To the design office,

Our mines drill gas drainage and water probing holes from narrow coal roadways, and we need a tracked hydraulic drill rig for the work. We would take 60 a year. We hope to pay about €150,000 each.

It turns our 75 mm rods with 3500 N m, and up to 200 r/min when the drilling is light. It feeds and pulls with 140 kN over at least 600 mm. Holes go to 100 m, where the string weighs 1.2 t. If the power fails, the string must not move.

The roadways are 4.5 m wide and 3.7 to 4.2 m high. With the machine standing lengthwise in the middle, it must drill square into either side wall. Level holes start about 2 m above the floor, and that height must adjust by at least 500 mm. We also need every pitch from straight down to straight up. Crews may rebuild the machine between steep-up holes and the rest. They carry pit props and wedges.

Between sites it passes air doors, so it may be 1.2 m wide and 2.6 m high at most when made ready to travel. It may weigh 9 t. It climbs 10 degree grades on its own and does at least 1 km/h on the level.

One man runs it, standing at the machine. The air may hold methane, and there is water and coal grit everywhere. Our flameproof starters give 660 or 1140 V by trailing cable, for one motor of 45 kW, with a 24 V intrinsically safe pilot circuit. Cooling water is piped to the site. Repairs are done underground with spanners and a chain hoist, so please keep the machine simple.

The designer's answer:

**What the roadway and the hole ask**

1. The hard load is not the weight but the feed. 140 kN acts on a spindle about 2 m above the floor, on a machine limited to 1.2 m in width. Everything between rod and floor is sized by that lever.

2. *Turn the drill, not the machine.* With a fixed lengthwise beam the whole rig would have to stand across the roadway. With its operator's platform down it is about 4.4 m long, which leaves nothing in 4.5 m. So the chassis stays lengthwise, and a turntable carries the feed beam. Tank, motor and levers sit behind it.

**Standing still under 140 kN**

3. *Slewing drive.* The feed acts 1785 mm above the middle of the race: 140 kN × 1.785 m = 250 kN m. I take a heavy double-race drive good for 280. Its worm holds the angle without a brake. Slewing asks little: 2.7 t of upper works a full metre off centre on a 10 degree grade needs 4.6 kN m, and the drive gives 15.

4. *Jacks and roof props.* Four 90 mm jacks give 133 kN each at 21 MPa. The front pair slides out 220 mm a side, to 1240 between centres, and comes in for travel. Two columns on the turntable hold roof cylinders, and loose tubes extend these to the roof.

5. *Columns.* They are 159 × 116 tube in 42CrMo4. Their stress at full feed without props is estimated at 365 MPa, still to be tested; the fatigue of the weld at their feet has yet to be worked out. The collars are welded to the ribs alone, which keeps that seam off the tube.

**Height and pitch from one cylinder**

6. Lift cylinders in the columns plus a tilt cylinder would be the obvious answer, but the columns are full of roof cylinders, and the price speaks against more of them. Instead, split sleeves clamp the beam's front shaft to the columns, and split clamps hold its tail shaft on two sliding struts. Slacken the sleeves and the single 80/50 cylinder lifts the nose; slacken the strut clamps and it lifts the tail. In turn the two walk the beam up. The driller pays with spanner work.

7. *Grip.* Twelve M24 bolts at 250 kN, two faces, friction 0.12: 720 kN along the columns, against 480 at worst. At the lowest lift the struts still have a lever of 363 mm about the front pivot with the beam level, and 209 with the nose 20 degrees up.

8. *Tilt force.* The cylinder gives 105 kN, which is 13.8 kN m at its least and 27 where the beam's weight asks most. Beam and head, 1.4 t at 1 m, need 14 there. Back from straight down it must pull, with 64 kN or 8.5 kN m; whether that is enough has to be worked out from their centre of gravity.

**Feed, rotation and grip on the rod**

9. *Feed.* One cylinder would need a bore of about 104 mm and would fill the 125 mm inside the beam. Two of 80/45 fit easily. On their rod sides 2 × 3436 mm² × 23 MPa = 158 kN, less about 18 in the guides. The stroke is 700. The carriage runs on ground rails; its bronze liners, iron gibs and shimmed keepers can be replaced.

10. *Rotation.* A 160 mL/r motor at 21 MPa gives 535 N m. Two 20:60 spur stages multiply it by 9, and at 85% that leaves 4100 N m. At 118 L/min it turns 82 r/min; setting the motor to 65 mL/r gives 200. Taper roller bearings carry the spindle and both gear shafts. The 80 mm spindle bore lets the rod pass through, so rod length doesn't set beam length.

11. *Chuck.* A ring piston of 11,960 mm² pushes 251 kN onto a 15 degree cone and four toothed jaws. With 0.1 friction on the cone, and some 7 kN lost to the return springs, the jaws press with about 650 kN in all. Torque and feed together pull 168 kN at the rod, so the teeth must hold 0.26.

12. *Rod clamp.* Disc springs shut it with 96 kN a jaw and oil opens it. A 1.2 t string then needs friction of only 0.06. Breaking a 3500 N m joint on springs alone would need 0.49, so 10 MPa behind the springs raises each jaw to 320 kN, which needs 0.15.

**Tracks, power and the driller**

13. Each track drive gives 6000 N m on a 208 mm radius, together 58 kN. A 10 degree grade with a tenth for rolling asks 21. Spring brakes hold the rig.

14. The 45 kW flameproof motor turns a load-sensing pump; 118 L/min at 21 MPa is 41 kW, so it has a power limiter. A small second pump serves the setting movements, the chuck and the rod clamp. Levers and gauges, without electronics, suit methane, price and repair. The stop button breaks the pilot circuit.

15. *Hoses.* Those for the upper works run under the deck to a rotary union inside the slewing drive, then loop to beam and carriage, so slewing never twists them. Leak oil goes straight to the tank.

**Making sixty a year**

- Frames, beam, gear case, tank: laser-cut plate, bent where that saves a seam, and welded. Sixty sets don't repay large casting patterns.
- Slewing seat, beam ways, gear case faces and bores: machined after welding, with 0.5 mm allowed on ground faces.
- Columns, struts, stand and posts: sawn tube and section.
- Shafts, pistons, housings, chuck: turned; wearing faces hardened and ground.
- Gears: hobbed 16MnCr5, hardened and ground.
- Jack feet and roof plates: one small iron casting serves both.
- Bought: motor, pumps, valves, filters, cooler, track parts, slewing drive, union, long cylinders, bearings, seals.

**Putting it together, and getting at it later**

1. Weld and machine the frames.
2. Fit track parts and close the chains; fit slides and jacks.
3. Mount pump set, tank, console, platform.
4. Fit slewing drive, turntable with the union under it, columns.
5. Build beam, carriage and rod clamp as one unit; lower it between the columns and close the sleeves. Pin cylinder and struts.
6. Build the head on the bench, shim its bearings, set it on its dowels.
7. Add roof cylinders and props; connect, fill, test.

Jaws, rod guides, liners and keepers come off with spanners and hexagon keys. An eye bolt on the carriage serves the hoist.

**Against the brief**

- 3500 N m: met by calculation, 4100. 200 r/min: met with the motor at 65 mL/r, or slightly less to make up its leakage.
- Feed and pull of 140 kN: the pull is met by calculation, as the full faces need only 157 of 230 bar for it. The feed is not yet shown at the head, where 158 less an estimated 18 leaves nothing in hand. The guides' friction must be measured; if it is higher, the feed cylinders need a larger bore. **Missed by the free-standing rig**. Across the tracks at full lift, jacks and props hold an estimated 60 kN of feed and 30 of pull. The driller turns the reducing valve down to that; for more, pit props are wedged from the walls against beam end and nose plate. Whether that will do is a question to the mines, still unanswered. The reducing valve alone won't do: if he forgets it, the feed can drag or tip the rig, and a setting for 60 kN forward pulls back with 88. So each direction has its own relief valve. On the rod sides, 87 bar × 6872 mm² stops the feed at 60 kN; on the full faces, 30 bar × 10,053 mm² stops the pull at 30. A padlocked cock shuts both valves out, and may do so only once the pit props stand; left that way afterwards, it brings the danger back. This stays open: the cock needs a device that reopens it when the pit props come out, which isn't in the model yet. Both limits are still to be tested, and the valves set to them, before any rig is released.
- Stroke: met, 700 mm.
- Height of level holes: met, 1820 to 2470 mm.
- Pitch: 90 degrees down to 20 up in one rigging, provided that the cylinder's pull proves enough to bring the beam back from straight down. Steeper up, the beam is bolted on end for end: to be tested. The nose plate then passes between the struts, whose end caps leave 418 mm. At 450 mm wide it would overlap the struts by up to 10 mm a side, and the caps by 16, so nose plate and beam flange are 410 mm wide.
- Both side walls: met, 290 degrees of slew, though less at the lowest lift or with the nose up. It stops 20 degrees short of straight ahead.
- Roadway: met. The strut ends reach 1.98 m from the slewing centre at worst, with the beam low and its nose up; the wall is at 2.25. At the lowest lift the head swings up to 3.31 m. The prop tubes leave a gap from 3.88 to 3.98 m, which raising the rig on its jacks closes.
- Travel size: met, 1.04 m over the jack feet and 2.27 m high, with props off and beam down.
- Mass: met, 7.8 t. Speed: met, 1.5 km/h.
- Grade: pull met; tipping, estimated at 15 degrees or more, to be tested.
- String held without power: the closed clamp holds it by springs. While the rig drills, though, the clamp is open and only oil keeps the chuck shut, so the clamp must close before the chuck lets go. One check valve cuts both lines off from the stopped pump; a second lets the clamp's oil past its reducing valve to the chuck. There it makes up the leakage, about 3 L/min at full pressure, and so the clamp's opening line empties itself in about a quarter of a minute. Until the jaws touch the rod, the disc springs keep that oil above 96 kN / 18,850 mm² = 51 bar. At 51 bar the chuck's jaws still press with 144 kN, and the 1.2 t string needs friction of 0.08. Below that the clamp gains more grip than the chuck loses. Met by calculation; to be tested before any rig is released.
- One man and supply: met, with all levers at one console, one 45 kW motor for 660 or 1140 V and a 24 V pilot circuit. Cooling: the water cooler is good for 20 kW; the heat it must carry off is still to be calculated.
- Methane, water and grit: motor and supply socket are flameproof and the pilot circuit is intrinsically safe; approval and sealing are to be tested.
- Price: not costed; to be set against the €150,000 before release. Welded plate, one lifting cylinder, bought units and plain levers serve it.
- Also to be tested: chuck grip on worn rods, and the chuck's return springs, whose fatigue margin is only about 1.2.

design.py (build123d, millimetres) builds the pieces and their assembly, and ends with product, the parts list, where each made piece names the folder of its shop programs. Its other words: bodies: what moves as one, the first standing still; joins: how the copies of a body hold; joints: a tree, each at 0 in the pose drawn; stops: copies that meet at the end of a range; loops: pins that close a linkage; couples: gears, screws, belts and cables; followers: pushed along until they touch; rolls: how it runs on the floor; springs: their two ends; cables: drawn only; order: each copy with the way it comes from, and how far; show: about six seconds of the product at work; along: threaded on before the wire is fixed; yearly: how many are made in a year; spec: the ratings, loads, sizes and flows of such a product; drives: what moves each axis; tools: tool points with their payload; unit: two parts of one bought reducer or screw. Part 1 of 6:

FILE: design.py
"""Crawler hydraulic drill rig for mine roadways. The console is toward +x; the beam lies level, slewed to drill toward -y."""

import math

from build123d import *


def pm(offset, middle=0):
    return middle - offset, middle + offset


def grid(xs, ys):
    return [(x, y) for x in xs for y in ys]


def polar(radius, angle, at=(0, 0)):
    return at[0] + radius * math.cos(math.radians(angle)), at[1] + radius * math.sin(math.radians(angle))


def left_and_right(points):
    return [(way * x, y) for way in (-1, 1) for x, y in points]


def ring(radius, count, start=0, at=(0, 0)):
    return [polar(radius, start + 360 * k / count, at) for k in range(count)]


# Metric coarse threads: pitch, core hole, clearance hole, hexagon across flats, hexagon head, nut, socket across flats
PITCH = {6: 1, 8: 1.25, 10: 1.5, 12: 1.75, 16: 2, 20: 2.5, 24: 3}
CORE = {6: 5, 8: 6.8, 10: 8.5, 12: 10.2, 16: 14, 20: 17.5, 24: 21}
CLEAR = {6: 6.6, 8: 9, 10: 11, 12: 13.5, 16: 17.5, 20: 22, 24: 26}
FLATS = {8: 13, 10: 16, 12: 18, 16: 24, 20: 30, 24: 36}
HEX_HEAD = {8: 5.3, 10: 6.4, 12: 7.5, 16: 10, 20: 12.5, 24: 15}
NUT = {8: 6.8, 12: 10.8, 16: 14.8, 20: 18}
SOCKET = {8: 6, 10: 8, 12: 10, 16: 14, 20: 17}
FINE = {10: 1, 12: 1.5, 16: 1.5, 20: 1.5}  # pitches of the oil ports
# Hexagon bolts are of grade 10.9 and cap screws of 12.9. All threads are set in locking compound, which also seals those that go through into oil.

PLATE = 20  # the usual plate of the frames
THICK_PLATE = 25
GUSSET, GUSSET_T = 100, 10
GASKET_T, GASKET_SET = 3, 2.5  # as cut, and as squeezed
SKIM = 0.5  # what is ground off a plate after welding, where its face locates or guides
DOWEL_TIGHT, DOWEL_FREE = 19.98, 20.25  # holes for the 20 mm dowels, which take the shear off the bolts
LEAD_IN, LEAD_IN_ANGLE = 2, 20  # where a bore takes an O-ring, to ISO 3601-2; its edges are stoned round
LEAD_IN_FLARE = 2 * LEAD_IN * math.tan(math.radians(LEAD_IN_ANGLE))  # on the diameter
EDGE_BREAK = 0.5  # all open edges of cut plate and of ground ways are dressed so far by hand before painting; the plates are drawn square
SUB = Mode.SUBTRACT

# Chassis
HALF_WIDTH = 475
DECK_Z, DECK_T = 610, 40
UNDER_DECK = DECK_Z - DECK_T
DECK_FRONT, DECK_REAR, TAIL_FRONT, TAIL_END, TAIL_LOW = -520, 1925, 2230, 2595, 410
WEB_Y, WEB_LOW, WEB_STEP, WEB_REAR_LOW = 190, 205, 1380, 440  # the two main webs
BULKHEAD_X = (-250, 380, 800, 1360)
CROSS_MEMBER, CROSS_MEMBER_X = 120, (480, 1100)
HOSE_WAY = (pm(145), (400, 545))  # window in each cross plate
TAIL_WEB_Y = 270
TAIL_WELL = ((2250, 2540), pm(190))  # hoses go down here

# Tracks: chain of 135 pitch
TRACK_Y, AXLE_Z, IDLER_X = 350, 265, -75
LINK_PITCH, LINKS, SPROCKET_TEETH, SHOE_WIDTH = 135, 34, 19, 230
PIN_RADIUS = LINK_PITCH / 2 / math.sin(2 * math.pi / SPROCKET_TEETH)  # every second tooth gap holds a pin
WHEELBASE = (LINKS - SPROCKET_TEETH / 2) * LINK_PITCH / 2
SPROCKET_X = IDLER_X + WHEELBASE
LINK_HEIGHT = 60
TRACK_FRAME_HALF, TRACK_FRAME_X, TRACK_FRAME_Z = 65, (-165, 1310), (95, 330)
ROLLER_D, CARRIER_D = 110, 70
ROLLERS = [(180 + 208 * k, AXLE_Z - PIN_RADIUS + (LINK_HEIGHT + ROLLER_D) / 2) for k in range(6)]
CARRIER = (740, AXLE_Z + PIN_RADIUS - (LINK_HEIGHT + CARRIER_D) / 2)
ROOF_X, ROOF_SLOPE, ROOF_RIDGE = (150, TRACK_FRAME_X[1] - PLATE), 25, 356
YOKE_END, ABUTMENT_X, ABUTMENT_LENGTH = 235, 760, 100
ABUTMENT_BOLTS = grid((ABUTMENT_X + 75,), pm(17, AXLE_Z))
HATCH, HATCH_SIZE = (545, 240), (150, 105)
HATCH_BOLTS = grid(pm(62, HATCH[0]), (HATCH[1],))
DRIVE_BOLTS, SPROCKET_BOLTS = ring(120, 16, 11.25), ring(130, 16)
DRIVE_BULKHEAD_X, DRIVE_HOSE_Y = SPROCKET_X + 145, 150  # ties the final drives' plates to each other and to the main webs
TRACK_RINGS = grid((160, 1215), (245,))
TRACK_RIM, WEAR_PLATE, WEAR_PLATE_T = (25, 8), ((-80, 60), (75, 145)), 8
WEAR_PLATE_BOLTS = grid(pm(35, sum(WEAR_PLATE[0]) / 2), (125,))
GUARD_T, GUARD_OFFSET, GUARD_LENGTH, GUARD_BOLTS = 5, 28, SPROCKET_X - TRACK_FRAME_X[1], grid(pm(35), (26,))

# Jacks, about the lower end of the barrel; the flange is toward +y
JACK_Y, FRONT_JACK, REAR_JACK = 400, (-675, 280), (2090, 310)
JACK_BORE, JACK_ROD, JACK_STROKE, JACK_BARREL = 90, 60, 300, 425  # the inside
JACK_THREAD, PISTON_THREAD, PISTON_LAND, LAND_LENGTH = 96, 30, 32, 10  # both threads of pitch 2; an O-ring sits on the land, which centres the piston
PISTON_RECESS = (PISTON_LAND + 5.5, 6)  # the O-ring's room in the piston, behind its lead-in
CAP_ROOT, CAP_BEVELS = 94, (5, 18)  # barrel and cap form a V of 60 degrees, welded through the whole wall onto the cap's pilot
GLAND_NOSE, PISTON_TOP, JACK_PAD_Z = 64, 41, -150  # the piston lands on the gland's nose with its seal clear of the port
JACK_PISTON_Z = GLAND_NOSE + JACK_STROKE
JACK_FLANGE_Y, JACK_FLANGE_Z, JACK_FLANGE_SIZE = 90, 135, (210, 300)
JACK_BOLTS = grid(pm(85), (-110, 0, 110))
JACK_PORT_Z, JACK_LOW_PORT_Z = 402, 56
PAD_D, PAD_HEIGHT, PAD_BOSS = 240, 65, 104
BALL_D, BALL_Z, BALL_RIM, BALL_TIP, BALL_NECK, BALL_GROOVE, PAD_SWIVEL = 58, 55, 3, 16, 40, 30, 10  # feet and roof plates swivel on a half ball
RETAINER_T, RETAINER_SCREWS = 8, ring(41, 3, 60)
SLEEVE, SLEEVE_WALL, ARM, ARM_WALL, SLIDE_OFFSET, SLIDE_STROKE = 150, 14, 120, 16, 85, 220  # the front jacks' slides
SLEEVE_HALF, ARM_LENGTH, SLIDE_PIN_Y = 262, 460, 215
SLIDE_PORT, SLIDE_HOSE_Y = 36, 170  # the cylinder's ports lie beside its pin; their hoses come through the front plate
SLIDE_Z = FRONT_JACK[1] + JACK_FLANGE_Z
BUMPER_Y = range(-SLEEVE_HALF, SLEEVE_HALF, 126)  # ribs back each sleeve all round, at its mouth and where the run-out arm ends

# Motor and pumps: IEC frame 225M B35, pump flange ISO 3019-2 160; beside the tank
MOTOR_FACE, MOTOR_Y, MOTOR_RAIL, MOTOR_HEIGHT = 1620, 195, 60, 225
MOTOR_FEET = grid((-149, -460), pm(178))
MOTOR_FLANGE_BOLTS, PUMP_BOLTS, AUX_PUMP_BOLTS = ring(250, 8, 22.5), ring(100, 4, 45), ring(53, 2)
BELL, PUMP_LENGTH = 240, 270

# Tank and stand
TANK_X, TANK_Y, TANK_Z, TANK_T = (860, 1876), (-465, -115), (950, 1780), 8
TANK_MIDDLE = (sum(TANK_X) / 2, sum(TANK_Y) / 2)
TANK_TOP_T = 15
LID_Z = TANK_Z[1] + TANK_TOP_T + GASKET_SET
LID_SIZE, LID_OPENING, LID_X = (480, 330), (390, 250), pm(256, TANK_MIDDLE[0])
LID_BOLTS = grid((-216, -72, 72, 216), pm(145)) + grid(pm(216), pm(48))
COVER_Z, COVER_D, COVER_OPENING = 1255, 580, 480
COVER_BOLTS = ring(268, 24, 7.5)
RETURN_BOLTS, SUCTION_BOLTS = grid(pm(72), pm(72)), ring(70, 4)
SUCTION, LEVEL_GLASS, GLASS_BOLTS = (-345, 1130), (-380, 1575), grid((0,), pm(127))
DRAIN_X, LEAK_PORT = 960, (1600, 1400)  # leak oil comes back through the back wall, past cooler and filter
SUCTION_D, SUCTION_DROP = 62, 45  # hose DN50
FILTER_Z, FILTER_Y = 1640, -180
FILTER_BOLTS = grid((110, 190), pm(30))
STAND_T, STAND_TUBE = 15, 60
STAND_Z = DECK_Z + STAND_T
STAND_BOLTS = grid((TANK_X[0] + 35, TANK_X[1] - 35), pm(55, TANK_MIDDLE[1]))
CLIP_X = pm(405, TANK_MIDDLE[0])
COOLER = (1440, -285)
COOLER_BOLTS = grid(pm(335), pm(60))
COOLER_PORTS = grid(pm(270), (145,))

# Console
CONSOLE_X, CONSOLE_BASE_T, CONSOLE_TOP, CONSOLE_T, CONSOLE_POST = 2370, 12, 1330, 6, 50
CONSOLE_BOLTS = grid((2410, 2500), pm(420))
PANEL_FOOT, PANEL_SLOPE, PANEL_HEIGHT = 2290, 62, 150
GAUGES = grid(range(-360, 361, 180), (82,))
SHELF_Z = 1180
VALVE_X, VALVE_SECTION = 2480, 60
MAIN_VALVE_Y, MODE_VALVE_Y, AUX_VALVE_Y = -190, 65, -110
VALVE_NOTCH = (-290, 110)
LEVER_PIVOT = (110, 150)
TRAVEL_VALVE = (2500, 335)
TRAVEL_VALVE_BOLTS = grid(pm(55), (0,))
APRON_BOLTS = grid(pm(HALF_WIDTH - CONSOLE_T - CONSOLE_POST / 2), (1220, 1300))
STOP_BUTTON = (200, 1292)
RAIL_D, RAIL_HEIGHT, RAIL_SPAN, RAIL_BEND, RAIL_Y = 22, 175, 276, 55, 456
COUPLER, EARTH_POINT = (2300, 380), (2300, 265)
COUPLER_BOLTS = grid((COUPLER[0],), pm(65, COUPLER[1]))

# Folding platform, about its hinge
PLATFORM_HINGE, PLATFORM_HALF, PLATFORM_T = (2690, 470), 410, 5
PLATFORM_FACE, PLATFORM_SPAN = -32, (45, 800)
PLATFORM_BACK = PLATFORM_FACE + PLATFORM_T
PLATFORM_RIB_Y, PLATFORM_RIB_END, PLATFORM_SHAFT = (-355, -125, 115, 345), 450, 30
RAMP_ROOT, RAMP_SLOPE, RAMP_LENGTH, RAMP_HALF, RAMP_T = 780, 13, 350, 225, 3
STAPLE = (-330, 745)
# Two torsion springs on the hinge shaft carry 155 N m of the lowered platform; one leg lies under the stop, one on the tread's back
COIL_WIRE, COIL_PITCH, COIL_TURNS, COIL_LEGS, COIL_LEG_SLOPE, COIL_PRELOAD = 10, 11, 17, (60, 110), 4.9, 18
COIL_R, COIL_ANGLE = -PLATFORM_BACK - COIL_WIRE / 2, 360 * COIL_TURNS + 270 - COIL_LEG_SLOPE
COIL_LENGTH, COIL_Y = COIL_PITCH * COIL_ANGLE / 360, [(a + 10 + b) / 2 for a, b in (PLATFORM_RIB_Y[:2], PLATFORM_RIB_Y[2:])]
COIL_TIPS = [(*polar(COIL_LEGS[0], 180 - COIL_LEG_SLOPE, polar(COIL_R, 90 - COIL_LEG_SLOPE)), COIL_LENGTH / 2), (-COIL_R, COIL_LEGS[1], -COIL_LENGTH / 2)]

# Slewing drive and turntable
SLEW_D, SLEW_BORE, SLEW_HEIGHT, SLEW_FLANGE_T, SLEW_WHEEL, SLEW_RATIO = 710, 360, 140, 25, 580, 90
SEAT_D, SEAT_PLATE, SEAT_T, SEAT_HOLES = 770, 8, 5, ring(370, 8, 22.5)  # a ring on the deck, faced flat for the drive once the chassis is welded
SEAT_BORE, SEAT_RECESS, SLEW_Z = SLEW_BORE + 20, SLEW_D + 1, DECK_Z + SEAT_T
WORM_D, WORM = 90, (SLEW_WHEEL / 2 + 45.5, 70)
SLEW_FOOT_BOLTS = [polar(332, angle) for angle in range(45, 316, 15)]
SLEW_BOLTS = ring(240, 16)
TABLE_Z, TABLE_T, TABLE_Y, HUB_D = SLEW_Z + SLEW_HEIGHT, 60, (-510, 200), 670
TABLE_TOP = TABLE_Z + TABLE_T
HUB_TOP = TABLE_TOP + THICK_PLATE
HUB_COVER_D, HUB_COVER_T, HUB_COVER_BOLTS = 600, 3, grid(pm(130), (-150, 200))  # keeps the cuttings out of the screws' wells; its bolts
HOSE_HOLES, HOSE_HOLE_D = grid(pm(112), (0,)), 124
# All oil reaches the turntable through a rotary union that hangs under it, so that no hose twists
UNION_D, UNION_STEM, UNION_LOW, UNION_HEAD_D, UNION_HEAD_Z, UNION_PORT_X = 200, 120, 360, 340, TABLE_Z - 55, 135
UNION_SCREWS, UNION_STRAP_BOLTS = grid(pm(70), pm(120)), grid(pm(75), (0,))
UNION_STRAP_X, UNION_STRAP_T = -165, 6  # the strap keeps the union's housing from turning, and gives to its run-out

# Columns, roof cylinders and props
COLUMN_X, COLUMN_Y, COLUMN_D, COLUMN_BORE = 375, -330, 159, 116  # ground from cold-drawn tube 160 x 22; its bore
FOOT_T, RIB_T = 40 - SKIM, 20
# The collar is welded to the ribs alone, which stand clear of the feed's plane of bending. The welded column is tempered, and the toes at its ribs' tips are ground
COLUMN_Z, COLUMN_TOP, COLUMN_RIB = TABLE_TOP + FOOT_T, 1900, (52, 120)
FOOT_BOLTS = [(165, -475), (305, -475), (440, -475), (165, -365), (440, -185), (330, -185)]
ROOF_CROWN, ROOF_SCREWS, ROOF_STROKE, ROOF_OUT, RAM_TOP = 2005, ring(69, 4, 45), 400, 160, 2235
PROP_D, PROP_WALL, PROP_LONG, PROP_SHORT, PROP_COLLAR, PROP_SPIGOT, PROP_PIN, PROP_NECK = 90, 8, 815, 310, 40, 100, 55, 120
PROP_BORE = PROP_D - 2 * PROP_WALL  # cold-drawn tube to EN 10305-1, whose bore holds 0.4
PROP_JOINTS = [RAM_TOP + sum(lengths) + len(lengths) * PROP_COLLAR for k in range(4) for lengths in [(PROP_LONG, PROP_SHORT, PROP_LONG)[:k]]]
SPIKES = ring(98, 6, 30)
HANDLE_D, HANDLE_HEIGHT, HANDLE_SPAN, HANDLE_BEND = 8, 50, 130, 16

# Linkage: places are y and z
PIVOT, TAIL_PIVOT, LIFT_RANGE = (COLUMN_Y, 1820), (1160, 1975), 650  # at the lowest lift the struts keep a lever of 363 about the pivot
CLEVIS_HEIGHT, CLEVIS_HALF, EYE_WIDTH, EYE_D, PIN_D, PIN_FLOAT = 80, 51, 60, 90, 40, 0.5
CLEVIS_BASE, CLEVIS_BOLTS, CLEVIS_DOWELS = (62, 114), grid(pm(38), pm(90)), grid((0,), pm(80))
STRUT_X, STRUT_D, STRUT_WALL, STRUT_SHOULDER, STRUT_END, STRUT_CAP_T = 250, 70, 18, 70, 1900, 12
STRUT_FOOT, TILT_FOOT, TILT_HEAD = (45, HUB_TOP + CLEVIS_HEIGHT), (-120, HUB_TOP + CLEVIS_HEIGHT), (790, 2010)
STRUT_REACH, TILT_REACH = math.dist(STRUT_FOOT, TAIL_PIVOT), math.dist(TILT_FOOT, TILT_HEAD)
TILT_STROKE, TILT_ROD, CYLINDER_DEAD = 600, 50, 260  # a cylinder's closed length is its stroke and the dead length
TILT_VALVE_Z, TILT_VALVE_PORT = (250, 330), (-66, 18)  # the counterbalance valve lies on the barrel's flank, its ports toward the foot
CROSS_SHAFT, SHAFT_SEAT, SPLIT = 110, 95, 2  # the shafts carry the clamps in deep sockets
# Split clamps: bore, wall, height, reach and thickness of the lugs, size and places of the screws, axis to back, side wall of the socket
CLAMP_PLAY, CLAMP_DRAW = 0.4, 0.18  # the bores are wider than the tubes, and the bolts draw each half in until it bears
CLAMP_HOLE, CLAMP_ROWS = {20: 21, 24: 25}, (-50, 0, 50)  # ISO 273 fine, so that a slack cap keeps in line
# Drawn to 250 kN a bolt, the two sleeves hold 720 kN along the columns; the rated feed asks 480 at most
SLEEVE_CLAMP = dict(bore=COLUMN_D + CLAMP_PLAY, wall=22, height=150, reach=145, lug=65, screw=24, bolts=grid(pm(112), CLAMP_ROWS), back=183, boss=35)
# As tall as the sleeves, for its six screws
STRUT_CLAMP = dict(bore=STRUT_D + CLAMP_PLAY, wall=22, height=150, reach=80, lug=50, screw=20, bolts=grid(pm(56), CLAMP_ROWS), back=138, boss=25)
SHAFT_SCREW_IN = 45  # from a socket's mouth to the screw that keeps its shaft; it comes from below, where the shaft's bending doesn't prise it
PILLOW_WIDTH, PILLOW_HEIGHT, PILLOW_HALF, PILLOW_FOOT, BUSH_D, BUSH_FLANGE = 80, 85, 132, 40, 125, 5
PILLOW_X = [x - clamp["back"] - 1 - BUSH_FLANGE - PILLOW_WIDTH for x, clamp in ((COLUMN_X, SLEEVE_CLAMP), (STRUT_X, STRUT_CLAMP))]
PILLOW_BOLTS, PILLOW_DOWELS = grid(pm(108), pm(20, PILLOW_WIDTH / 2)), grid(pm(60), (PILLOW_WIDTH / 2,))

# Feed beam
BEAM_Y, BEAM_HALF, BEAM_Z, RAIL_X, BEAM_TOP = (-500, 1340), 180, 2090, (140, 205), 2260
RAIL_Z = BEAM_TOP - THICK_PLATE + SKIM
WAY_X, WAY_T = 187, THICK_PLATE - 2 * SKIM  # top, edge and the underside beyond WAY_X are ground on the welded beam
NOSE_HALF, NOSE_LOW, NOSE_T = 205, 2085, 30  # with the beam end for end, the nose passes between the struts' caps
FEED_X, FEED_STROKE, FEED_ROD = 75, 700, 45  # two cylinders
FEED_PIN = (BEAM_Y[0] + CLEVIS_HEIGHT - 2 * PLATE, 2170)
FEED_PIN_HALF = FEED_X + CLEVIS_HALF + PIN_FLOAT / 2
FEED_REACH = 2 * FEED_STROKE + CYLINDER_DEAD
FEED_LUG_HALF, FEED_CHEEK_T = FEED_X + 45, 15
NOSE_LUG_ROOT, NOSE_WINDOW = 30, [(113, -58), (146, -25), (146, 25), (113, 58)]  # the flange's window leaves 10 round the lugs' welds
FEED_PORTS, FEED_PORT_FACE = (780, 840), 57  # from the pin and from the axis; they face down through slots in the floor
NOSE_BOLTS = grid(pm(150), pm(50, FEED_PIN[1]))
SADDLE_Z, SADDLE_HALF, SADDLE_FOOT_T = PIVOT[1] + PILLOW_HEIGHT, 160, 40 - SKIM
TAIL_PAD_Z = TAIL_PIVOT[1] + PILLOW_HEIGHT
SADDLE_BOLTS = grid(pm(132), [PIVOT[0] + y for y in (-135, -90, -45, 45, 90, 135)])
SADDLE_DOWELS = grid(pm(25), pm(45, PIVOT[0]))
CARRIAGE_Y, CARRIAGE_HALF, LINER_T, SHIM_T, FEED_LUG_T = (700, 1335), 240, 5, 0.5, 40
CARRIAGE_LOW = BEAM_TOP + LINER_T - SKIM  # between its ground lands
CARRIAGE_TOP = CARRIAGE_LOW + THICK_PLATE - SKIM
LINER_X, WAY_PLAY, GIB_PLAY = RAIL_X[0] + 5, 0.3, 0.15  # the shims give the play in height, and the spacers are set up to the rails as gibs
CARRIAGE_MIDDLE, KEEPER_Z = sum(CARRIAGE_Y) / 2, BEAM_TOP - WAY_T - WAY_PLAY - LINER_T - PLATE
KEEPER_BOLTS = grid((223,), (CARRIAGE_MIDDLE + 92.5 * k for k in range(-3, 4)))
GREASE_POINTS, EYE_BOLT = grid((197,), pm(240, CARRIAGE_MIDDLE)), (65, 1300)

# Rod clamp; along its drums, places count from the drill rod's axis
SPINDLE_Z, ROD_D, CLAMP_Y = 2470, 75, -415
CLAMP_HALF, CHEEK_X, JAW_LENGTH, CLAMP_STROKE, CLAMP_RESERVE = 110, 90, 80, 8, 2  # empty, each jaw closes past the rod by the reserve
CLAMP_LOW = BEAM_TOP + THICK_PLATE - SPINDLE_Z
CLAMP_BOLTS = grid(pm(170), pm(65, CLAMP_Y))
DRUM_X, DRUM_FLOOR, DRUM_BORE, DRUM_ROD, DRUM_PILOT, DRUM_CAP_T, DRUM_SCREW_SEAT = (CHEEK_X + THICK_PLATE, 260), 138, 170, 70, 100, 22, 12
DRUM_WIPER, DRUM_BUSH, DRUM_SEAL = (92, 97), (97, 122), (125, 135)  # one behind the other in the drum's nose
DRUM_RING_Z = -6.2  # the cap's O-ring lies so deep that a close land backs it, short of the bore's lead-in
JAW_BACK, JAW_HALF, JAW_SPIGOT, JAW_SPIGOT_LENGTH, SPRING_X, SPRING_END = 75, 50, 50, 20, 166, 250
JAW_SCREW_X = JAW_BACK - JAW_SPIGOT_LENGTH / 2
JAW_TEETH = dict(centre=-CLAMP_RESERVE, tips=(4, 12, 20), cross=range(-40, 41, 20), root=38)  # the outer cross grooves lead the rod in
DRUM_PORTS, DRUM_PORT_DROP = grid((0,), (DRUM_FLOOR + 6.5, SPRING_END - 6)), 60  # one opens, one adds to the springs; they slope down, clear of the chuck
DRUM_SCREWS, GUIDE_SCREWS = ring(97.5, 12, 15), ring(64, 4, 45)
EARS, LOW_TIES, TIE_D, CLAMP_RIB_Y, CLAMP_RIB_T = grid(pm(85), (150,)), grid(pm(60), (-145,)), 30, 30, 12

# Rotary head. Its z runs forward along the spindle from the front of the gear case, its y is up
HEAD_Y, CASE_DEPTH, CASE_HALF, CASE_TOP, CASE_KNEE, CASE_FOOT_HALF, CASE_SIDE_T = 955, 165, 210, 315, 30, 165, 12
HEAD_FOOT_T, CASE_WALL_T = PLATE - SKIM, THICK_PLATE - SKIM  # foot, outer faces and bores are ground on the welded case, the bores in line
CASE_LOW = CARRIAGE_TOP + HEAD_FOOT_T - SPINDLE_Z
HEAD_FOOT = (HEAD_Y - 150, HEAD_Y + 260)
HEAD_BOLTS = grid(pm(172), (HEAD_Y - 115, HEAD_Y - 45, HEAD_Y + CASE_DEPTH + 55))
HEAD_DOWELS = grid(pm(80), (HEAD_Y - 100, HEAD_Y + CASE_DEPTH + 55))  # they take the feed force
CASE_DRAIN_PLUG, FILLER_X = (-95, -135), -45
OVERFLOW = (-165, 95)  # the case is closed and takes the distributor's leak oil; this port keeps the fast gears dipping
CASE_LID_BOLTS = grid((-203, -102, 0, 102, 203), pm(CASE_DEPTH / 2 + 2)) + grid(pm(203), pm(28))
HATCH_PLATE_BOLTS = grid(pm(42), (0,))
PINION_TEETH, WHEEL_TEETH, FAST_MODULE, SLOW_MODULE, BACKLASH = 20, 60, 4, 5, 0.3
FAST_FACE, SLOW_FACE = (-134, -94), (-88, -33)
LAY_AXIS = polar(SLOW_MODULE * (PINION_TEETH + WHEEL_TEETH) / 2, 78)
INPUT_AXIS = polar(FAST_MODULE * (PINION_TEETH + WHEEL_TEETH) / 2, 168, LAY_AXIS)
LAY_PHASE, INPUT_PHASE = 15, 6  # degrees, at which the teeth mesh
SHAFT_BEARING, FRONT_BEARING, REAR_BEARING = (60, 95, 23), (120, 180, 38), (110, 170, 38)  # 32012, 32024, 32022
LAY_SEAT, LAY_KEY_Z = 76, FAST_FACE[0] + 0.2  # the lay gear slides onto its seat and two keys, over the smaller bearing journal
SHAFT_SHOULDERS, FRONT_SEAT, REAR_SEAT = (-137, -28), 60, -175
COVER_PILOT, SHAFT_COVER_D, SHAFT_COVER_T, INPUT_COVER_T, HOUSING_PILOT, HOUSING_D = 112, 148, 18, 65, 190, 250
CASE_BORES = [(HOUSING_PILOT, (0, 0)), (COVER_PILOT, LAY_AXIS), (COVER_PILOT, INPUT_AXIS)]
SHAFT_COVER_SCREWS, HOUSING_SCREWS, DISTRIBUTOR_SCREWS = ring(64.5, 6), ring(108, 8, 22.5), ring(137, 8, 22.5)
HOUSING_END, DISTRIBUTOR_END, DISTRIBUTOR_D, REAR_HOUSING = 185, 215, 300, 75
# The distributor is a floating bronze sleeve, ground to suit its spindle, that seals by its narrow gap alone. Its O-rings stand so close that the oil
# between them presses it in no harder than the film in its bore presses it out: the gap stays as it is up to 250 bar. About 1.5 L/min leaks each way
# and cools it: rearward through the thrust bearing into the case, forward to a drained room behind a lip seal
OIL_GROOVE, OIL_GROOVE_HALF, LEAK_Z, DISTRIBUTOR_SEAT, DISTRIBUTOR_GAP, DISTRIBUTOR_FLOAT = 134, 6, 194, 184, 0.05, 0.3
DISTRIBUTOR_Z, DISTRIBUTOR_RINGS, DISTRIBUTOR_PIN, LIP_SEAL = pm(33, OIL_GROOVE), pm(12, OIL_GROOVE), [(86, 0)], (170, 12)
ADAPTER, MOTOR_SQUARE, MOTOR_SPIGOT, SPLINE = 55, 200, 180, (8, 42, 46, 8)  # ISO 3019-2 180; ISO 14 8 x 42 x 46
HEAD_MOTOR_BOLTS = ring(112, 4, 45)
MOTOR_PORT, MOTOR_PORT_SCREWS = (112, 315), grid(pm(28.6), pm(13.9))  # SAE J518, 1 inch, 6000 psi
SPINDLE_BORE, SPINDLE_NOSE, SPINDLE_FLANGE, SPINDLE_ENDS, GEAR_SEAT, SPINDLE_THREAD = 80, 150, 218, (-272, 240), 112, 105
LAY_KEY, SPINDLE_KEY = (20, 12, 36, 7.5), (25, 14, 90, 8)  # width, height, length, depth in the shaft
LAY_KEYSEAT = (LAY_KEY[0], 0, LAY_KEY[2] + LAY_KEY[0], LAY_KEY[3]), LAY_SEAT, LAY_KEY_Z + (LAY_KEY[2] - LAY_KEY[0]) / 2  # open toward the journal
HUB_END, OIL_WAY, PILOT_PLAY, PILOT_RING_Z = -133, 58, 0.15, -5

# Chuck: a ring piston closes four toothed jaws on a hardened, greased cone that is too steep to lock
CHUCK_D, CHUCK_BACK, CHUCK_BASE, CHUCK_BOSS, CHUCK_FRONT, CHUCK_COVER_T = 280, 230, 262, 330, 490, 35
CHUCK_BORE, BOSS_D, CAGE_D, CHUCK_STROKE, WEDGE, CONE_R, CONE_Z = 235, 200, 130, 24, 15, (67, 90), 343
WEDGE_SLOPE = math.tan(math.radians(WEDGE))
CONE_END = CONE_Z + (CONE_R[1] - CONE_R[0]) / WEDGE_SLOPE
PISTON_END, CAGE_ENDS, CAGE_DOWELS = CHUCK_FRONT - CHUCK_STROKE, (CHUCK_BOSS - 5, CHUCK_FRONT + 5), ring(53, 4, 45)
PISTON_SKIRT, BOSS_SEAL_Z, PISTON_SEAL_Z = 289, 294, 340
CHUCK_SCREWS, SHELL_SCREWS, CHUCK_NIPPLES = ring(84, 12, 15), ring(129, 12, 15), ring(78, 2)
RETURN_SPRINGS = [polar(104, quarter + angle) for quarter in range(45, 360, 90) for angle in (-22.5, -7.5, 7.5, 22.5)]  # between the jaws
CHUCK_JAW_Z, CHUCK_JAW_WIDTH, CHUCK_JAW_LENGTH, CHUCK_JAW_NOSE, CHUCK_JAW_EAR, CHUCK_JAW_TOP, CHUCK_LEDGE = 410, 25, 130, 80, 63, 88, 44
CHUCK_JAW_SPRING = CHUCK_JAW_LENGTH / 2 - CHUCK_JAW_WIDTH / 2
CHUCK_JAW_BACK, CHUCK_JAW_CROWN = CONE_R[0] + (CHUCK_JAW_Z - CONE_Z) * WEDGE_SLOPE - 0.02, 66  # crowned a little rounder than the cone, so that no edge bears
CHUCK_TEETH = dict(centre=4, tips=(3, 9), cross=range(-40, 41, 10), root=44)  # they open to 83 and close to 70
RETURN_SPRING_HOLE, DOWEL_SEAT, PIN_SEAT = 94, 15.98, 4.98
RETURN_SPRING_WIRE, RETURN_SPRING_COILS, RETURN_SPRING_FREE = 3.2, 23, 146  # shot-peened; the sixteen push the piston home with 4.4 kN


# Outlines and sketch planes

def rectangle(xs, ys):
    return [(xs[0], ys[0]), (xs[1], ys[0]), (xs[1], ys[1]), (xs[0], ys[1])]


def mirrored(half):
    """An outline that is symmetric about the sketch's y axis, from its right half."""
    return [*half, *((-x, *rest) for x, *rest in reversed(half) if x)]


def top(z):
    return Plane.XY.offset(z)


def bottom(z):
    return Plane((0, 0, z), x_dir=(1, 0, 0), z_dir=(0, 0, -1))


def radial(angle, radius):
    """A plane that faces away from the z axis; its y is the piece's z."""
    return Plane((*polar(radius, angle), 0), x_dir=(*polar(1, angle + 90), 0), z_dir=(*polar(1, angle), 0))


# Features, each added to the part that is being built

def plate(thick, outline, radius=0, plane=Plane.XY, mode=Mode.ADD):
    """Extrudes an outline. A corner may carry its own radius as a third number."""
    with BuildSketch(plane) as sketch:
        Polygon(*(corner[:2] for corner in outline), align=None)
        for corner in outline:
            if size := corner[2] if len(corner) > 2 else radius:
                fillet(sketch.vertices().sort_by_distance((*corner[:2], 0))[0], size)
    extrude(sketch.sketch, amount=thick, dir=plane.z_dir, mode=mode)


def strip(thick, radius, line, xs):
    """Bent plate between two x. line: the (y, z) corners of its underside; radius: inside the bends."""
    under = [Vector(*p) for p in line]
    ways = [(b - a).normalized() for a, b in zip(under, under[1:])]
    over = [p + Vector(-a.Y - b.Y, a.X + b.X) * (thick / (1 + a.dot(b))) for p, a, b in zip(under, [ways[0], *ways], [*ways, ways[-1]])]
    rises = [None, *(a.cross(b).Z > 0 for a, b in zip(ways, ways[1:])), None]
    corners = [[(p.X, p.Y, 0 if up is None else radius + thick * (up == outside)) for p, up in zip(face, rises)] for face, outside in ((under, True), (over, False))]
    plate(xs[1] - xs[0], corners[0] + corners[1][::-1], plane=Plane.YZ.offset(xs[0]))


def turned(*profile):
    """The solid of a (diameter, z) profile."""
    with BuildPart() as solid:
        with BuildSketch(Plane.XZ):
            Polygon(*((d / 2, z) for d, z in profile), align=None)
        revolve(axis=Axis.Z)
    return solid.part


def turn(*profile, plane=Plane.XY, points=((0, 0),), mode=Mode.ADD):
    solid = turned(*profile)
    add([plane.location * Pos(*point) * solid for point in points], mode=mode)


def disc(d, z0, z1, bore=0, **where):
    turn((bore, z0), (d, z0), (d, z1), (bore, z1), **where)


def block(xs, ys, zs, radius=0, mode=Mode.ADD):
    plate(zs[1] - zs[0], rectangle(xs, ys), radius, top(zs[0]), mode)


def holes(d, points, plane=Plane.XY, depth=None):
    """Through holes, or flat-bottomed ones of that depth under the plane."""
    disc(d, -(depth or 1000), 0 if depth else 1000, plane=plane, points=points, mode=SUB)


def drills(d, depth, points, plane):
    turn((0, 0), (d, 0), (d, -depth), (0, -depth - 0.3 * d), plane=plane, points=points, mode=SUB)


def taps(d, depth, points, plane):
    """Blind threads, drilled three pitches deeper."""
    end = depth + 3 * PITCH[d]
    turn((0, 0), (d, 0), (d, -depth), (CORE[d], -depth), (CORE[d], -end), (0, -end - 0.3 * CORE[d]), plane=plane, points=points, mode=SUB)


def grease_ports(points, plane):
    """Through holes, tapped for a nipple at the plane."""
    holes(CORE[6], points, plane)
    holes(6, points, plane, 8)


def slots(length, width, points, plane=Plane.XY, depth=100, angle=0):
    with BuildSketch(plane) as sketch:
        with Locations(*points):
            SlotOverall(length, width, rotation=angle)
    extrude(sketch.sketch, amount=depth, both=True, mode=SUB)


# Standard parts

def make_hex_bolt(d, length):
    with BuildPart() as bolt:
        plate(HEX_HEAD[d], ring(FLATS[d] / math.sqrt(3), 6))
        disc(d, -length, 0)
    return bolt.part


def make_cap_screw(d, length):
    with BuildPart() as screw:
        turn((0, -length), (d, -length), (d, 0), (FLATS[d], 0), (FLATS[d], d), (0, d))
        plate(d, ring(SOCKET[d] / math.sqrt(3), 6), plane=top(0.45 * d), mode=SUB)
    return screw.part


def make_nut(d):
    with BuildPart() as nut:
        plate(NUT[d], ring(FLATS[d] / math.sqrt(3), 6))
        holes(d, [(0, 0)])
    return nut.part


def make_ring(bore, outside, width):
    """Seals, and springs as the tubes that they fill."""
    with BuildPart() as part:
        disc(outside, 0, width, bore)
    return part.part


def make_washer(d):
    return make_ring(d + 1, {16: 30, 20: 37}[d], 3)


def make_o_ring(bore, cord):
    with BuildPart() as seal:
        Torus((bore + cord) / 2, cord / 2)
    return seal.part


def make_dowel(d, length):
    with BuildPart() as dowel:
        turn((0, 0), (d - 2, 0), (d, 2), (d, length - 2), (d - 2, length), (0, length))
    return dowel.part


def make_drain_plug():
    """DIN 910, M20 x 1.5, on its sealing ring"""
    with BuildPart() as plug:
        turn((0, -12.5), (20, -12.5), (20, 0), (25, 0), (25, 5.5), (0, 5.5))
        plate(8, ring(19 / math.sqrt(3), 6), plane=top(5.5))
    return plug.part


def make_key(width, height, length):
    """DIN 6885 A, lying along y on z = 0"""
    with BuildPart() as key:
        with BuildSketch():
            SlotOverall(length, width, rotation=90)
        extrude(amount=height)
    return key.part


def make_lifting_ring():
    with BuildPart() as eye:
        block(pm(22), (15, 55), (0, 30), 6)
        with Locations((0, 0, 13)):
            Torus(38, 9)
    return eye.part


def make_eye_bolt():
    """DIN 580, M20"""
    with BuildPart() as eye:
        turn((0, -30), (20, -30), (20, 0), (40, 0), (40, 8), (30, 14), (0, 14))
        with Locations(Pos(0, 0, 37) * Rot(0, 90, 0)):
            Torus(28, 8)
    return eye.part


def make_grease_nipple():
    """DIN 71412 A, M6 x 1"""
    with BuildPart() as nipple:
        plate(3, ring(7 / math.sqrt(3), 6))
        turn((0, -5.5), (6, -5.5), (6, 3), (4.5, 4.5), (4.5, 6), (6.5, 7.5), (4, 10.5), (0, 10.5))
    return nipple.part


def make_gusset():
    with BuildPart() as gusset:
        plate(GUSSET_T, [(0, 0), (GUSSET, 0), (GUSSET, 15), (15, GUSSET), (0, GUSSET)])
    return gusset.part


# Chassis

def make_deck_plate():
    with BuildPart() as deck:
        plate(DECK_T, rectangle((DECK_FRONT, DECK_REAR), pm(HALF_WIDTH)))
        holes(SLEW_BORE, [(0, 0)])
        holes(20, SLEW_FOOT_BOLTS)
        holes(16, STAND_BOLTS)
    return deck.part


def make_main_web():
    notches = [corner for x in CROSS_MEMBER_X for a, b in [pm(CROSS_MEMBER / 2 + 0.5, x)]
        for corner in ((a, WEB_LOW), (a, WEB_LOW + CROSS_MEMBER), (b, WEB_LOW + CROSS_MEMBER), (b, WEB_LOW))]
    with BuildPart() as web:
        plate(THICK_PLATE, [(DECK_FRONT + PLATE, UNDER_DECK), (DECK_FRONT + PLATE, WEB_LOW), *notches, (WEB_STEP, WEB_LOW), (WEB_STEP + 60, WEB_REAR_LOW, 40),
            (DECK_REAR - PLATE, WEB_REAR_LOW), (DECK_REAR - PLATE, UNDER_DECK)])
    return web.part


def make_belly_plate():
    with BuildPart() as belly:
        plate(PLATE, rectangle((DECK_FRONT + PLATE, WEB_STEP), pm(WEB_Y + THICK_PLATE + 10)))
        slots(300, 160, grid((0, 960), (0,)))  # hand holes
    return belly.part


def make_bulkhead():
    with BuildPart() as bulkhead:
        plate(PLATE, rectangle(pm(WEB_Y), (WEB_LOW, UNDER_DECK)))
        block(*HOSE_WAY, (0, PLATE), 30, SUB)
    return bulkhead.part


def make_drive_bulkhead():
    inner = TRACK_Y - TRACK_FRAME_HALF - PLATE
    with BuildPart() as bulkhead:
        plate(PLATE, mirrored([(inner, WEB_LOW - PLATE), (inner, AXLE_Z + 85), (WEB_Y + 38, AXLE_Z + 115), (WEB_Y + 38, WEB_REAR_LOW)]))
        block(*HOSE_WAY, (0, PLATE), 30, SUB)
        holes(60, grid(pm(DRIVE_HOSE_Y), (AXLE_Z,)))
    return bulkhead.part


def make_front_plate():
    with BuildPart() as front:
        plate(PLATE, mirrored([(HALF_WIDTH, UNDER_DECK), (HALF_WIDTH, TAIL_LOW), (280, WEB_LOW - PLATE)]))
        block(pm(100), HOSE_WAY[1], (0, PLATE), 30, SUB)
        holes(30, [(way * SLIDE_HOSE_Y, SLIDE_Z + way * (SLIDE_OFFSET + SLIDE_PORT)) for way in (-1, 1)])
    return front.part


def make_rear_plate():
    with BuildPart() as rear:
        plate(PLATE, mirrored([(HALF_WIDTH, UNDER_DECK), (HALF_WIDTH, 395), (TAIL_WEB_Y + 30, 280)]))
        block(*HOSE_WAY, (0, PLATE), 30, SUB)
    return rear.part


def make_deck_skirt():
    front, rear = DECK_FRONT + PLATE, DECK_REAR - PLATE
    with BuildPart() as skirt:
        plate(PLATE, [(front, UNDER_DECK), (front, TAIL_LOW), (-390, TAIL_LOW), (-270, 552, 60), (1770, 552, 60), (1875, 395), (rear, 395), (rear, UNDER_DECK)])
    return skirt.part


def box_section(width, height, wall, length):
    block(pm(width / 2), pm(height / 2), (0, length), 1.5 * wall)
    block(pm(width / 2 - wall), pm(height / 2 - wall), (0, length), 0.5 * wall, SUB)


def make_cross_member():
    with BuildPart() as member:
        box_section(CROSS_MEMBER, CROSS_MEMBER, 12, 2 * (TRACK_Y - TRACK_FRAME_HALF - PLATE))
        holes(9, [(0, TRACK_Y - TRACK_FRAME_HALF - PLATE)], radial(90, CROSS_MEMBER / 2), 13)  # vent
    return member.part


def make_tail_deck():
    waist = TAIL_WEB_Y + PLATE
    with BuildPart() as deck:
        half = [(DECK_REAR, waist), (TAIL_FRONT, waist), (TAIL_FRONT, HALF_WIDTH), (TAIL_END, HALF_WIDTH)]
        plate(DECK_T, half + [(x, -y) for x, y in reversed(half)])
        block(*TAIL_WELL, (0, DECK_T), 40, SUB)
        holes(16, CONSOLE_BOLTS)
        holes(12, [*COUPLER_BOLTS, EARTH_POINT])
    return deck.part


def make_tail_web():
    end, flange_z = TAIL_END - PLATE, REAR_JACK[1] + JACK_FLANGE_Z
    with BuildPart() as web:
        plate(PLATE, [(DECK_REAR, UNDER_DECK), (DECK_REAR, 285), (TAIL_FRONT - 20, 285), (TAIL_FRONT + 40, TAIL_LOW), (end, TAIL_LOW), (end, UNDER_DECK)])
        holes(16, [(REAR_JACK[0] + x, flange_z + z) for x, z in JACK_BOLTS])
    return web.part


def make_tail_side():
    with BuildPart() as wall:
        plate(PLATE, rectangle((TAIL_FRONT, TAIL_END - PLATE), (TAIL_LOW, UNDER_DECK)))
    return wall.part


def make_tail_cheek():
    with BuildPart() as cheek:
        plate(PLATE, rectangle((0, HALF_WIDTH - TAIL_WEB_Y - 2 * PLATE), (TAIL_LOW, UNDER_DECK)))
    return cheek.part


def make_tail_end():
    with BuildPart() as end:
        plate(PLATE, rectangle(pm(HALF_WIDTH), (TAIL_LOW, UNDER_DECK)))
    return end.part


def make_tail_floor():
    with BuildPart() as floor:
        plate(PLATE, rectangle((TAIL_FRONT + 50, TAIL_END), pm(HALF_WIDTH)))
        slots(300, 80, [(TAIL_END - 160, 0)], angle=90)  # drain
    return floor.part


def make_bumper_rib():
    nose, low = FRONT_JACK[0] - SLEEVE / 2 - 35, 2 * SLIDE_Z - DECK_Z
    with BuildPart() as rib:
        plate(PLATE, [(DECK_FRONT, low), (DECK_FRONT, DECK_Z), (nose, DECK_Z, 30), (nose, low, 30)])
        for z in pm(SLIDE_OFFSET, SLIDE_Z):
            block(pm(SLEEVE / 2 + 0.1, FRONT_JACK[0]), pm(SLEEVE / 2 + 0.1, z), (0, PLATE), 1.5 * SLEEVE_WALL, SUB)
    return rib.part


# Tracks

def track_plate(rear):
    (x0, _), (z0, z1), (x, z) = TRACK_FRAME_X, TRACK_FRAME_Z, CARRIER
    plate(PLATE, [(x0, z1, 10), (x0, z0, 110), *rear, (x + 60, z1), (x + 30, z + 30, 25), (x - 30, z + 30, 25), (x - 60, z1)])


def make_track_outer_plate():
    with BuildPart() as wall:
        track_plate(grid(TRACK_FRAME_X[1:], TRACK_FRAME_Z))
        holes(CLEAR[16], [*ROLLERS, CARRIER, *ABUTMENT_BOLTS])
        block(pm(45, HATCH[0]), pm(35, HATCH[1]), (0, PLATE), 15, SUB)
        holes(8, HATCH_BOLTS + WEAR_PLATE_BOLTS)
    return wall.part


def make_track_inner_plate():
    low, high, end = TRACK_FRAME_Z[0], 2 * AXLE_Z - TRACK_FRAME_Z[0], DRIVE_BULKHEAD_X + PLATE + 35
    with BuildPart() as wall:
        track_plate([(end, low, 160), (end, high, 160), (TRACK_FRAME_X[1] + 130, high, 60), (TRACK_FRAME_X[1], TRACK_FRAME_Z[1], 60)])
        holes(16, [*ROLLERS, CARRIER, *ABUTMENT_BOLTS])
        holes(200.5, [(SPROCKET_X, AXLE_Z)])
        holes(CLEAR[12], [(SPROCKET_X + x, AXLE_Z + z) for x, z in DRIVE_BOLTS])
    return wall.part


def make_track_roof():
    leg = TRACK_FRAME_HALF / math.cos(math.radians(ROOF_SLOPE))
    with BuildPart() as roof:
        strip(8, 16, [(-leg, 0), (0, 0), polar(leg, 2 * ROOF_SLOPE)], ROOF_X)
    return roof.part


def make_track_end_plate():
    with BuildPart() as end:
        plate(PLATE, rectangle(pm(TRACK_FRAME_HALF), TRACK_FRAME_Z))
        holes(10, [(-GUARD_OFFSET - y, AXLE_Z + z) for z, y in GUARD_BOLTS])
    return end.part


def make_track_rim():
    with BuildPart() as rim:
        block(pm(TRACK_RIM[0] / 2), pm(TRACK_RIM[1] / 2), (TRACK_FRAME_X[0] + 10, TRACK_FRAME_X[1]))
    return rim.part


def make_wear_plate():
    with BuildPart() as wear:
        plate(WEAR_PLATE_T, rectangle(*WEAR_PLATE), 12)
        holes(CLEAR[8], WEAR_PLATE_BOLTS)
    return wear.part


def make_sprocket_guard():
    """Along y from the frame's end to the axle; z is outward"""
    height = TRACK_FRAME_HALF + PLATE - GUARD_OFFSET
    with BuildPart() as guard:
        strip(GUARD_T, GUARD_T, [(0, height), (0, 0), (GUARD_LENGTH, 0)], pm(160))
        plate(height, mirrored([(60, 0), (60, 25), (155, 150, 40), (155, GUARD_LENGTH, 10)]), mode=Mode.INTERSECT)
        holes(240, [(0, GUARD_LENGTH)])
        holes(CLEAR[10], GUARD_BOLTS, radial(270, 0), GUARD_T)
    return guard.part


def make_idler_guide():
    with BuildPart() as guide:
        block(pm(10), pm(7.5), (0, 210))
    return guide.part


def make_spring_abutment():
    with BuildPart() as abutment:
        block((0, ABUTMENT_LENGTH), pm(35), pm(TRACK_FRAME_HALF))
        holes(CLEAR[16], [(x - ABUTMENT_X, z - AXLE_Z) for x, z in ABUTMENT_BOLTS])
        taps(20, 35, [(0, 0)], radial(180, 0))
    return abutment.part


def make_track_hatch():
    with BuildPart() as hatch:
        plate(6, rectangle(pm(HATCH_SIZE[0] / 2, HATCH[0]), pm(HATCH_SIZE[1] / 2, HATCH[1])), 15)
        holes(CLEAR[8], HATCH_BOLTS)
    return hatch.part


def make_sprocket():
    seat, flare = 18.02, 30
    root = polar(seat, 90 + flare, (PIN_RADIUS, 0))
    mouth = polar(40, flare, root)
    with BuildPart() as sprocket:
        with BuildSketch():
            Circle(221)
            with PolarLocations(0, SPROCKET_TEETH):
                Polygon((root[0], -root[1]), (mouth[0], -mouth[1]), mouth, root, align=None, mode=SUB)
            with PolarLocations(PIN_RADIUS, SPROCKET_TEETH):
                Circle(seat, mode=SUB)
        extrude(amount=THICK_PLATE)
        holes(230.5, [(0, 0)])
        holes(CLEAR[12], SPROCKET_BOLTS)
    return sprocket.part


def chain_pin(k):
    """Pins are counted from the rear of the sprocket, over the top."""
    quarter, step = SPROCKET_TEETH / 8, 720 / SPROCKET_TEETH
    half, along = divmod(k + quarter, LINKS / 2)
    x, y = polar(PIN_RADIUS, along * step - 90, (WHEELBASE / 2, 0)) if along < 2 * quarter else (WHEELBASE / 2 - (along - 2 * quarter) * LINK_PITCH, PIN_RADIUS)
    return (-x, -y) if half % 2 else (x, y)


def make_track_chain():
    pins = [Vector(*chain_pin(k)) for k in range(LINKS)]
    links = [Location((a + b) / 2, (0, 0, math.degrees(math.atan2(a.Y - b.Y, a.X - b.X)))) for a, b in zip(pins, pins[1:] + pins[:1])]
    ground = AXLE_Z - PIN_RADIUS
    shoe = mirrored([(64, 29), (64, 41), (58, 41), (55, ground), (43, ground), (40, 41), (9, 41), (6, ground)])
    with BuildPart() as chain:
        for first, planes in ((0, (-40, 20)), (1, (-45, 25))):
            with BuildSketch(*(top(z) for z in planes)):
                with Locations(*links[first::2]):
                    SlotCenterToCenter(LINK_PITCH, LINK_HEIGHT - first)
            extrude(amount=20)
        disc(36, -47, 47, points=[(p.X, p.Y) for p in pins])
        with BuildSketch():
            with Locations(*links):
                Polygon(*shoe[::-1], align=None)
        extrude(amount=SHOE_WIDTH / 2, both=True)
    return chain.part


def make_roller_shaft():
    with BuildPart() as shaft:
        half = [(CLEAR[16], TRACK_FRAME_HALF), (56, TRACK_FRAME_HALF), (56, 59), (40, 59)]
        turn(*half, *((d, -z) for d, z in reversed(half)))
    return shaft.part


def make_roller_shell(d, rim):
    with BuildPart() as shell:
        half = [(40.1, 58.5), (d + rim, 58.5), (d + rim, 52), (d, 48)]
        turn(*half, *((d, -z) for d, z in reversed(half)))
    return shell.part

def make_idler_yoke():
    with BuildPart() as yoke:
        block((-35, YOKE_END), pm(35), pm(TRACK_FRAME_HALF - 0.5), 10)
        block((-35, 195), pm(35), pm(48), mode=SUB)
        disc(50, -48, 48)
        holes(20, [(0, 0)], radial(0, YOKE_END), 32)
    return yoke.part


def make_idler_wheel():
    tread = 2 * PIN_RADIUS * math.cos(2 * math.pi / SPROCKET_TEETH) - LINK_HEIGHT - 0.1
    with BuildPart() as wheel:
        half = [(50.1, 47.5), (110, 47.5), (130, 14), (tread - 60, 14), (tread - 40, 45), (tread, 45), (tread, 18), (376, 15)]
        turn(*half, *((d, -z) for d, z in reversed(half)))
    return wheel.part


def make_track_tensioner():
    length = ABUTMENT_X - IDLER_X - YOKE_END
    with BuildPart() as unit:
        turn((0, -30), (20, -30), (20, 0), (45, 0), (45, 70), (98, 70), (98, 90), (56, 90), (56, length - 20), (98, length - 20), (98, length), (20, length),
            (20, length + 30), (0, length + 30))
        with Locations(*((0, 0, z) for z in range(100, length - 20, 36))):
            Torus(37, 11.5)  # coils
    return unit.part


def make_travel_motor():
    with BuildPart() as motor:
        turn((0, -200), (170, -200), (190, -180), (190, -TRACK_FRAME_HALF - PLATE), (200, -TRACK_FRAME_HALF - PLATE), (200, -TRACK_FRAME_HALF), (270, -TRACK_FRAME_HALF),
            (270, -42), (170, -42), (170, 60), (0, 60))
        block(pm(60), pm(45), (-240, -200), 8)  # brake and counterbalance valve
        holes(12, DRIVE_BOLTS)
    return motor.part


def make_travel_hub():
    with BuildPart() as hub:
        turn((170.2, -41), (290, -41), (290, -THICK_PLATE / 2), (230, -THICK_PLATE / 2), (230, 116), (220, 122), (0, 122), (0, 61), (170.2, 61))
        holes(12, SPROCKET_BOLTS)
    return hub.part


# Jacks

def make_jack_barrel():
    with BuildPart() as barrel:
        turn((JACK_THREAD + 2, 0), (108, 0), (110, 1), (110, 245), (130, 255), (130, JACK_BARREL - CAP_BEVELS[0]), (CAP_ROOT, JACK_BARREL),
            (JACK_BORE, JACK_BARREL), (JACK_BORE, 36), (JACK_BORE + 3, 30), (JACK_THREAD + 1, 30), (JACK_THREAD + 1, 24), (JACK_THREAD, 24), (JACK_THREAD, 1))
        holes(16, [(0, JACK_PORT_Z)], radial(0, 66), 24)
        holes(10, [(0, JACK_LOW_PORT_Z)], radial(0, 56), 14)
    return barrel.part


def make_jack_cap():
    stop = JACK_PISTON_Z + PISTON_TOP - JACK_BARREL
    with BuildPart() as cap:
        turn((0, stop), (40, stop), (40, -3), (JACK_BORE - 2, -3), (JACK_BORE - 0.4, -2), (JACK_BORE - 0.4, 0), (CAP_ROOT, 0), (130, CAP_BEVELS[1]), (130, 28),
            (126, 30), (0, 30))
    return cap.part


def make_jack_gland():
    bore, pilot = JACK_ROD + 0.1, JACK_BORE - 0.1
    grooves = [corner for d, high, low in ((JACK_ROD + 10, -10, -20), (JACK_ROD + 8, -26, -31)) for corner in ((bore, high), (d, high), (d, low), (bore, low))]
    with BuildPart() as gland:
        turn((bore + 2, -35), (134, -35), (140, -32), (140, -1), (138, 0), (JACK_THREAD - 4, 0), (JACK_THREAD - 4, 4), (JACK_THREAD, 4), (JACK_THREAD, 21),
            (JACK_THREAD - 4, 23), (pilot, 23), (pilot, 39), (JACK_BORE - 5.5, 39), (JACK_BORE - 5.5, 44), (pilot, 44), (pilot, 49), (JACK_BORE - 2, 50), (78, 50),
            (78, GLAND_NOSE), (bore + 2, GLAND_NOSE), (bore, GLAND_NOSE - 1), *grooves, (bore, -34))
        for angle in (90, 270):
            drills(9, 10, [(0, -17)], radial(angle, 70))  # for a hook spanner
    return gland.part


def make_jack_piston():
    outside, bore, (recess, depth) = JACK_BORE - 0.3, PISTON_LAND + 0.08, PISTON_RECESS
    with BuildPart() as piston:
        turn((recess + LEAD_IN_FLARE, 0), (outside - 2, 0), (outside, 1), (outside, 12), (JACK_BORE - 15, 12), (JACK_BORE - 15, 22), (outside, 22), (outside, 31),
            (outside - 2, 32), (64, 32), (64, 39), (62, 40), (PISTON_THREAD + 2, 40), (PISTON_THREAD, 39), (PISTON_THREAD, LAND_LENGTH + 2),
            (bore, LAND_LENGTH + 1), (bore, depth), (recess, depth), (recess, LEAD_IN))
    return piston.part


def ball_end(centre, way):
    """A half ball whose tip points along way * z, with the groove for its retainer behind it."""
    tip = math.sqrt(BALL_D ** 2 - BALL_TIP ** 2) / 2
    with BuildSketch(Plane.XZ.shift_origin((0, 0, centre))) as section:
        Circle(BALL_D / 2)
        Polygon(*rectangle((0, BALL_D), sorted((0, way * tip))), align=None, mode=Mode.INTERSECT)
        Polygon(*rectangle((0, BALL_D / 2), sorted((0, -way * BALL_RIM))), align=None)
        Polygon(*rectangle((0, BALL_NECK / 2), sorted((0, -way * (BALL_RIM + BALL_GROOVE)))), align=None)
    revolve(section.sketch, Axis.Z)


def make_jack_rod():
    end, neck, land = JACK_PAD_Z + BALL_Z + BALL_RIM + BALL_GROOVE, JACK_PISTON_Z, JACK_PISTON_Z + LAND_LENGTH
    with BuildPart() as rod:
        turn((0, end), (BALL_D, end), (JACK_ROD, end + 4), (JACK_ROD, neck - 1), (JACK_ROD - 2, neck), (PISTON_LAND, neck), (PISTON_LAND, land - 1),
            (PISTON_LAND - 1, land), (PISTON_THREAD - 3, land), (PISTON_THREAD - 3, land + 4.5), (PISTON_THREAD, land + 4.5), (PISTON_THREAD, neck + PISTON_TOP - 2),
            (PISTON_THREAD - 4, neck + PISTON_TOP), (0, neck + PISTON_TOP))
        ball_end(JACK_PAD_Z + BALL_Z, -1)
    return rod.part


def make_pad_casting():
    with BuildPart() as pad:
        turn((0, 0), (PAD_D, 0), (PAD_D - 2, 16), (PAD_BOSS + 24, 20), (PAD_BOSS + 8, 28), (PAD_BOSS, PAD_HEIGHT), (0, PAD_HEIGHT))
        with BuildPart(mode=Mode.PRIVATE) as rib:
            plate(PAD_HEIGHT, [(20, -9), (112, -9), (112, 9), (20, 9)])
            draft(rib.faces().filter_by(Axis.Z, reverse=True), Plane.XY, 3)
            turn((70, PAD_HEIGHT), (70, PAD_HEIGHT - 6), (226, 22), (300, 22), (300, PAD_HEIGHT), mode=SUB)
        with PolarLocations(0, 6):
            add(rib.part)
        fillet([edge for edge in pad.edges() if len(pad.faces().filter_by(lambda face: edge in face.edges())) == 2 and edge.is_interior], 3)
    return pad.part


def make_jack_foot():
    seat, centre = BALL_D + 0.08, BALL_Z + 0.02
    with BuildPart() as foot:
        add(make_pad_casting())
        with Locations((0, 0, centre)):
            Sphere(seat / 2, mode=SUB)
        holes(seat, [(0, 0)], top(PAD_HEIGHT), PAD_HEIGHT - centre)
        holes(BALL_TIP + 4, [(0, 0)], top(PAD_HEIGHT), PAD_HEIGHT - BALL_Z + BALL_D / 2 + 3)  # holds grease
        taps(8, 15, RETAINER_SCREWS, top(PAD_HEIGHT))
    return foot.part


def make_ball_retainer():
    with BuildPart() as retainer:
        disc(PAD_BOSS, 0, RETAINER_T)
        slots(2 * PAD_BOSS + BALL_NECK + 8, BALL_NECK + 8, [(PAD_BOSS, 0)])
        holes(CLEAR[8], RETAINER_SCREWS)
    return retainer.part


def make_jack_saddle():
    with BuildPart() as saddle:
        plate(PLATE, rectangle(pm(62), (20, JACK_FLANGE_Y)))
        holes(110.2, [(0, 0)])
    return saddle.part


def make_jack_flange():
    with BuildPart() as flange:
        plate(PLATE, rectangle(pm(JACK_FLANGE_SIZE[0] / 2), pm(JACK_FLANGE_SIZE[1] / 2)), 15)
        holes(CLEAR[16], JACK_BOLTS)
        holes(32, grid((0,), pm(SLIDE_OFFSET)))
    return flange.part


def make_jack_lock():
    with BuildPart() as valve:
        turn((0, -16), (16, -16), (16, 0), (30, 0), (30, 8), (0, 8))
        block(pm(30), (-75, 20), (8, 52), 8)
        disc(44, 52, 62, points=[(0, -28)])
    return valve.part


def make_pipe_elbow():
    with BuildPart() as elbow:
        plate(8, ring(14 / math.sqrt(3), 6))
        turn((0, -8), (10, -8), (10, 8), (14, 8), (14, 44), (0, 44))
        disc(12, 0, 25, plane=radial(90, 0), points=[(0, 35)])
    return elbow.part


def make_slide_sleeve():
    with BuildPart() as sleeve:
        box_section(SLEEVE, SLEEVE, SLEEVE_WALL, 2 * SLEEVE_HALF)
        holes(CLEAR[20], [(0, SLEEVE_HALF - SLIDE_PIN_Y)], radial(0, 0))
        holes(25, [(SLIDE_PORT, SLEEVE_HALF - SLIDE_PIN_Y)], radial(0, SLEEVE / 2), SLEEVE_WALL + 1)
    return sleeve.part


def make_slide_arm():
    with BuildPart() as arm:
        box_section(ARM, ARM, ARM_WALL, ARM_LENGTH)
    return arm.part


def make_slide_plate():
    with BuildPart() as flange:
        plate(PLATE, rectangle(pm(JACK_FLANGE_SIZE[0] / 2), (-JACK_FLANGE_SIZE[1] / 2, SLIDE_OFFSET + ARM / 2 + 12)), 15)
        holes(16, JACK_BOLTS)
        holes(CLEAR[16], [(0, SLIDE_OFFSET)])
    return flange.part
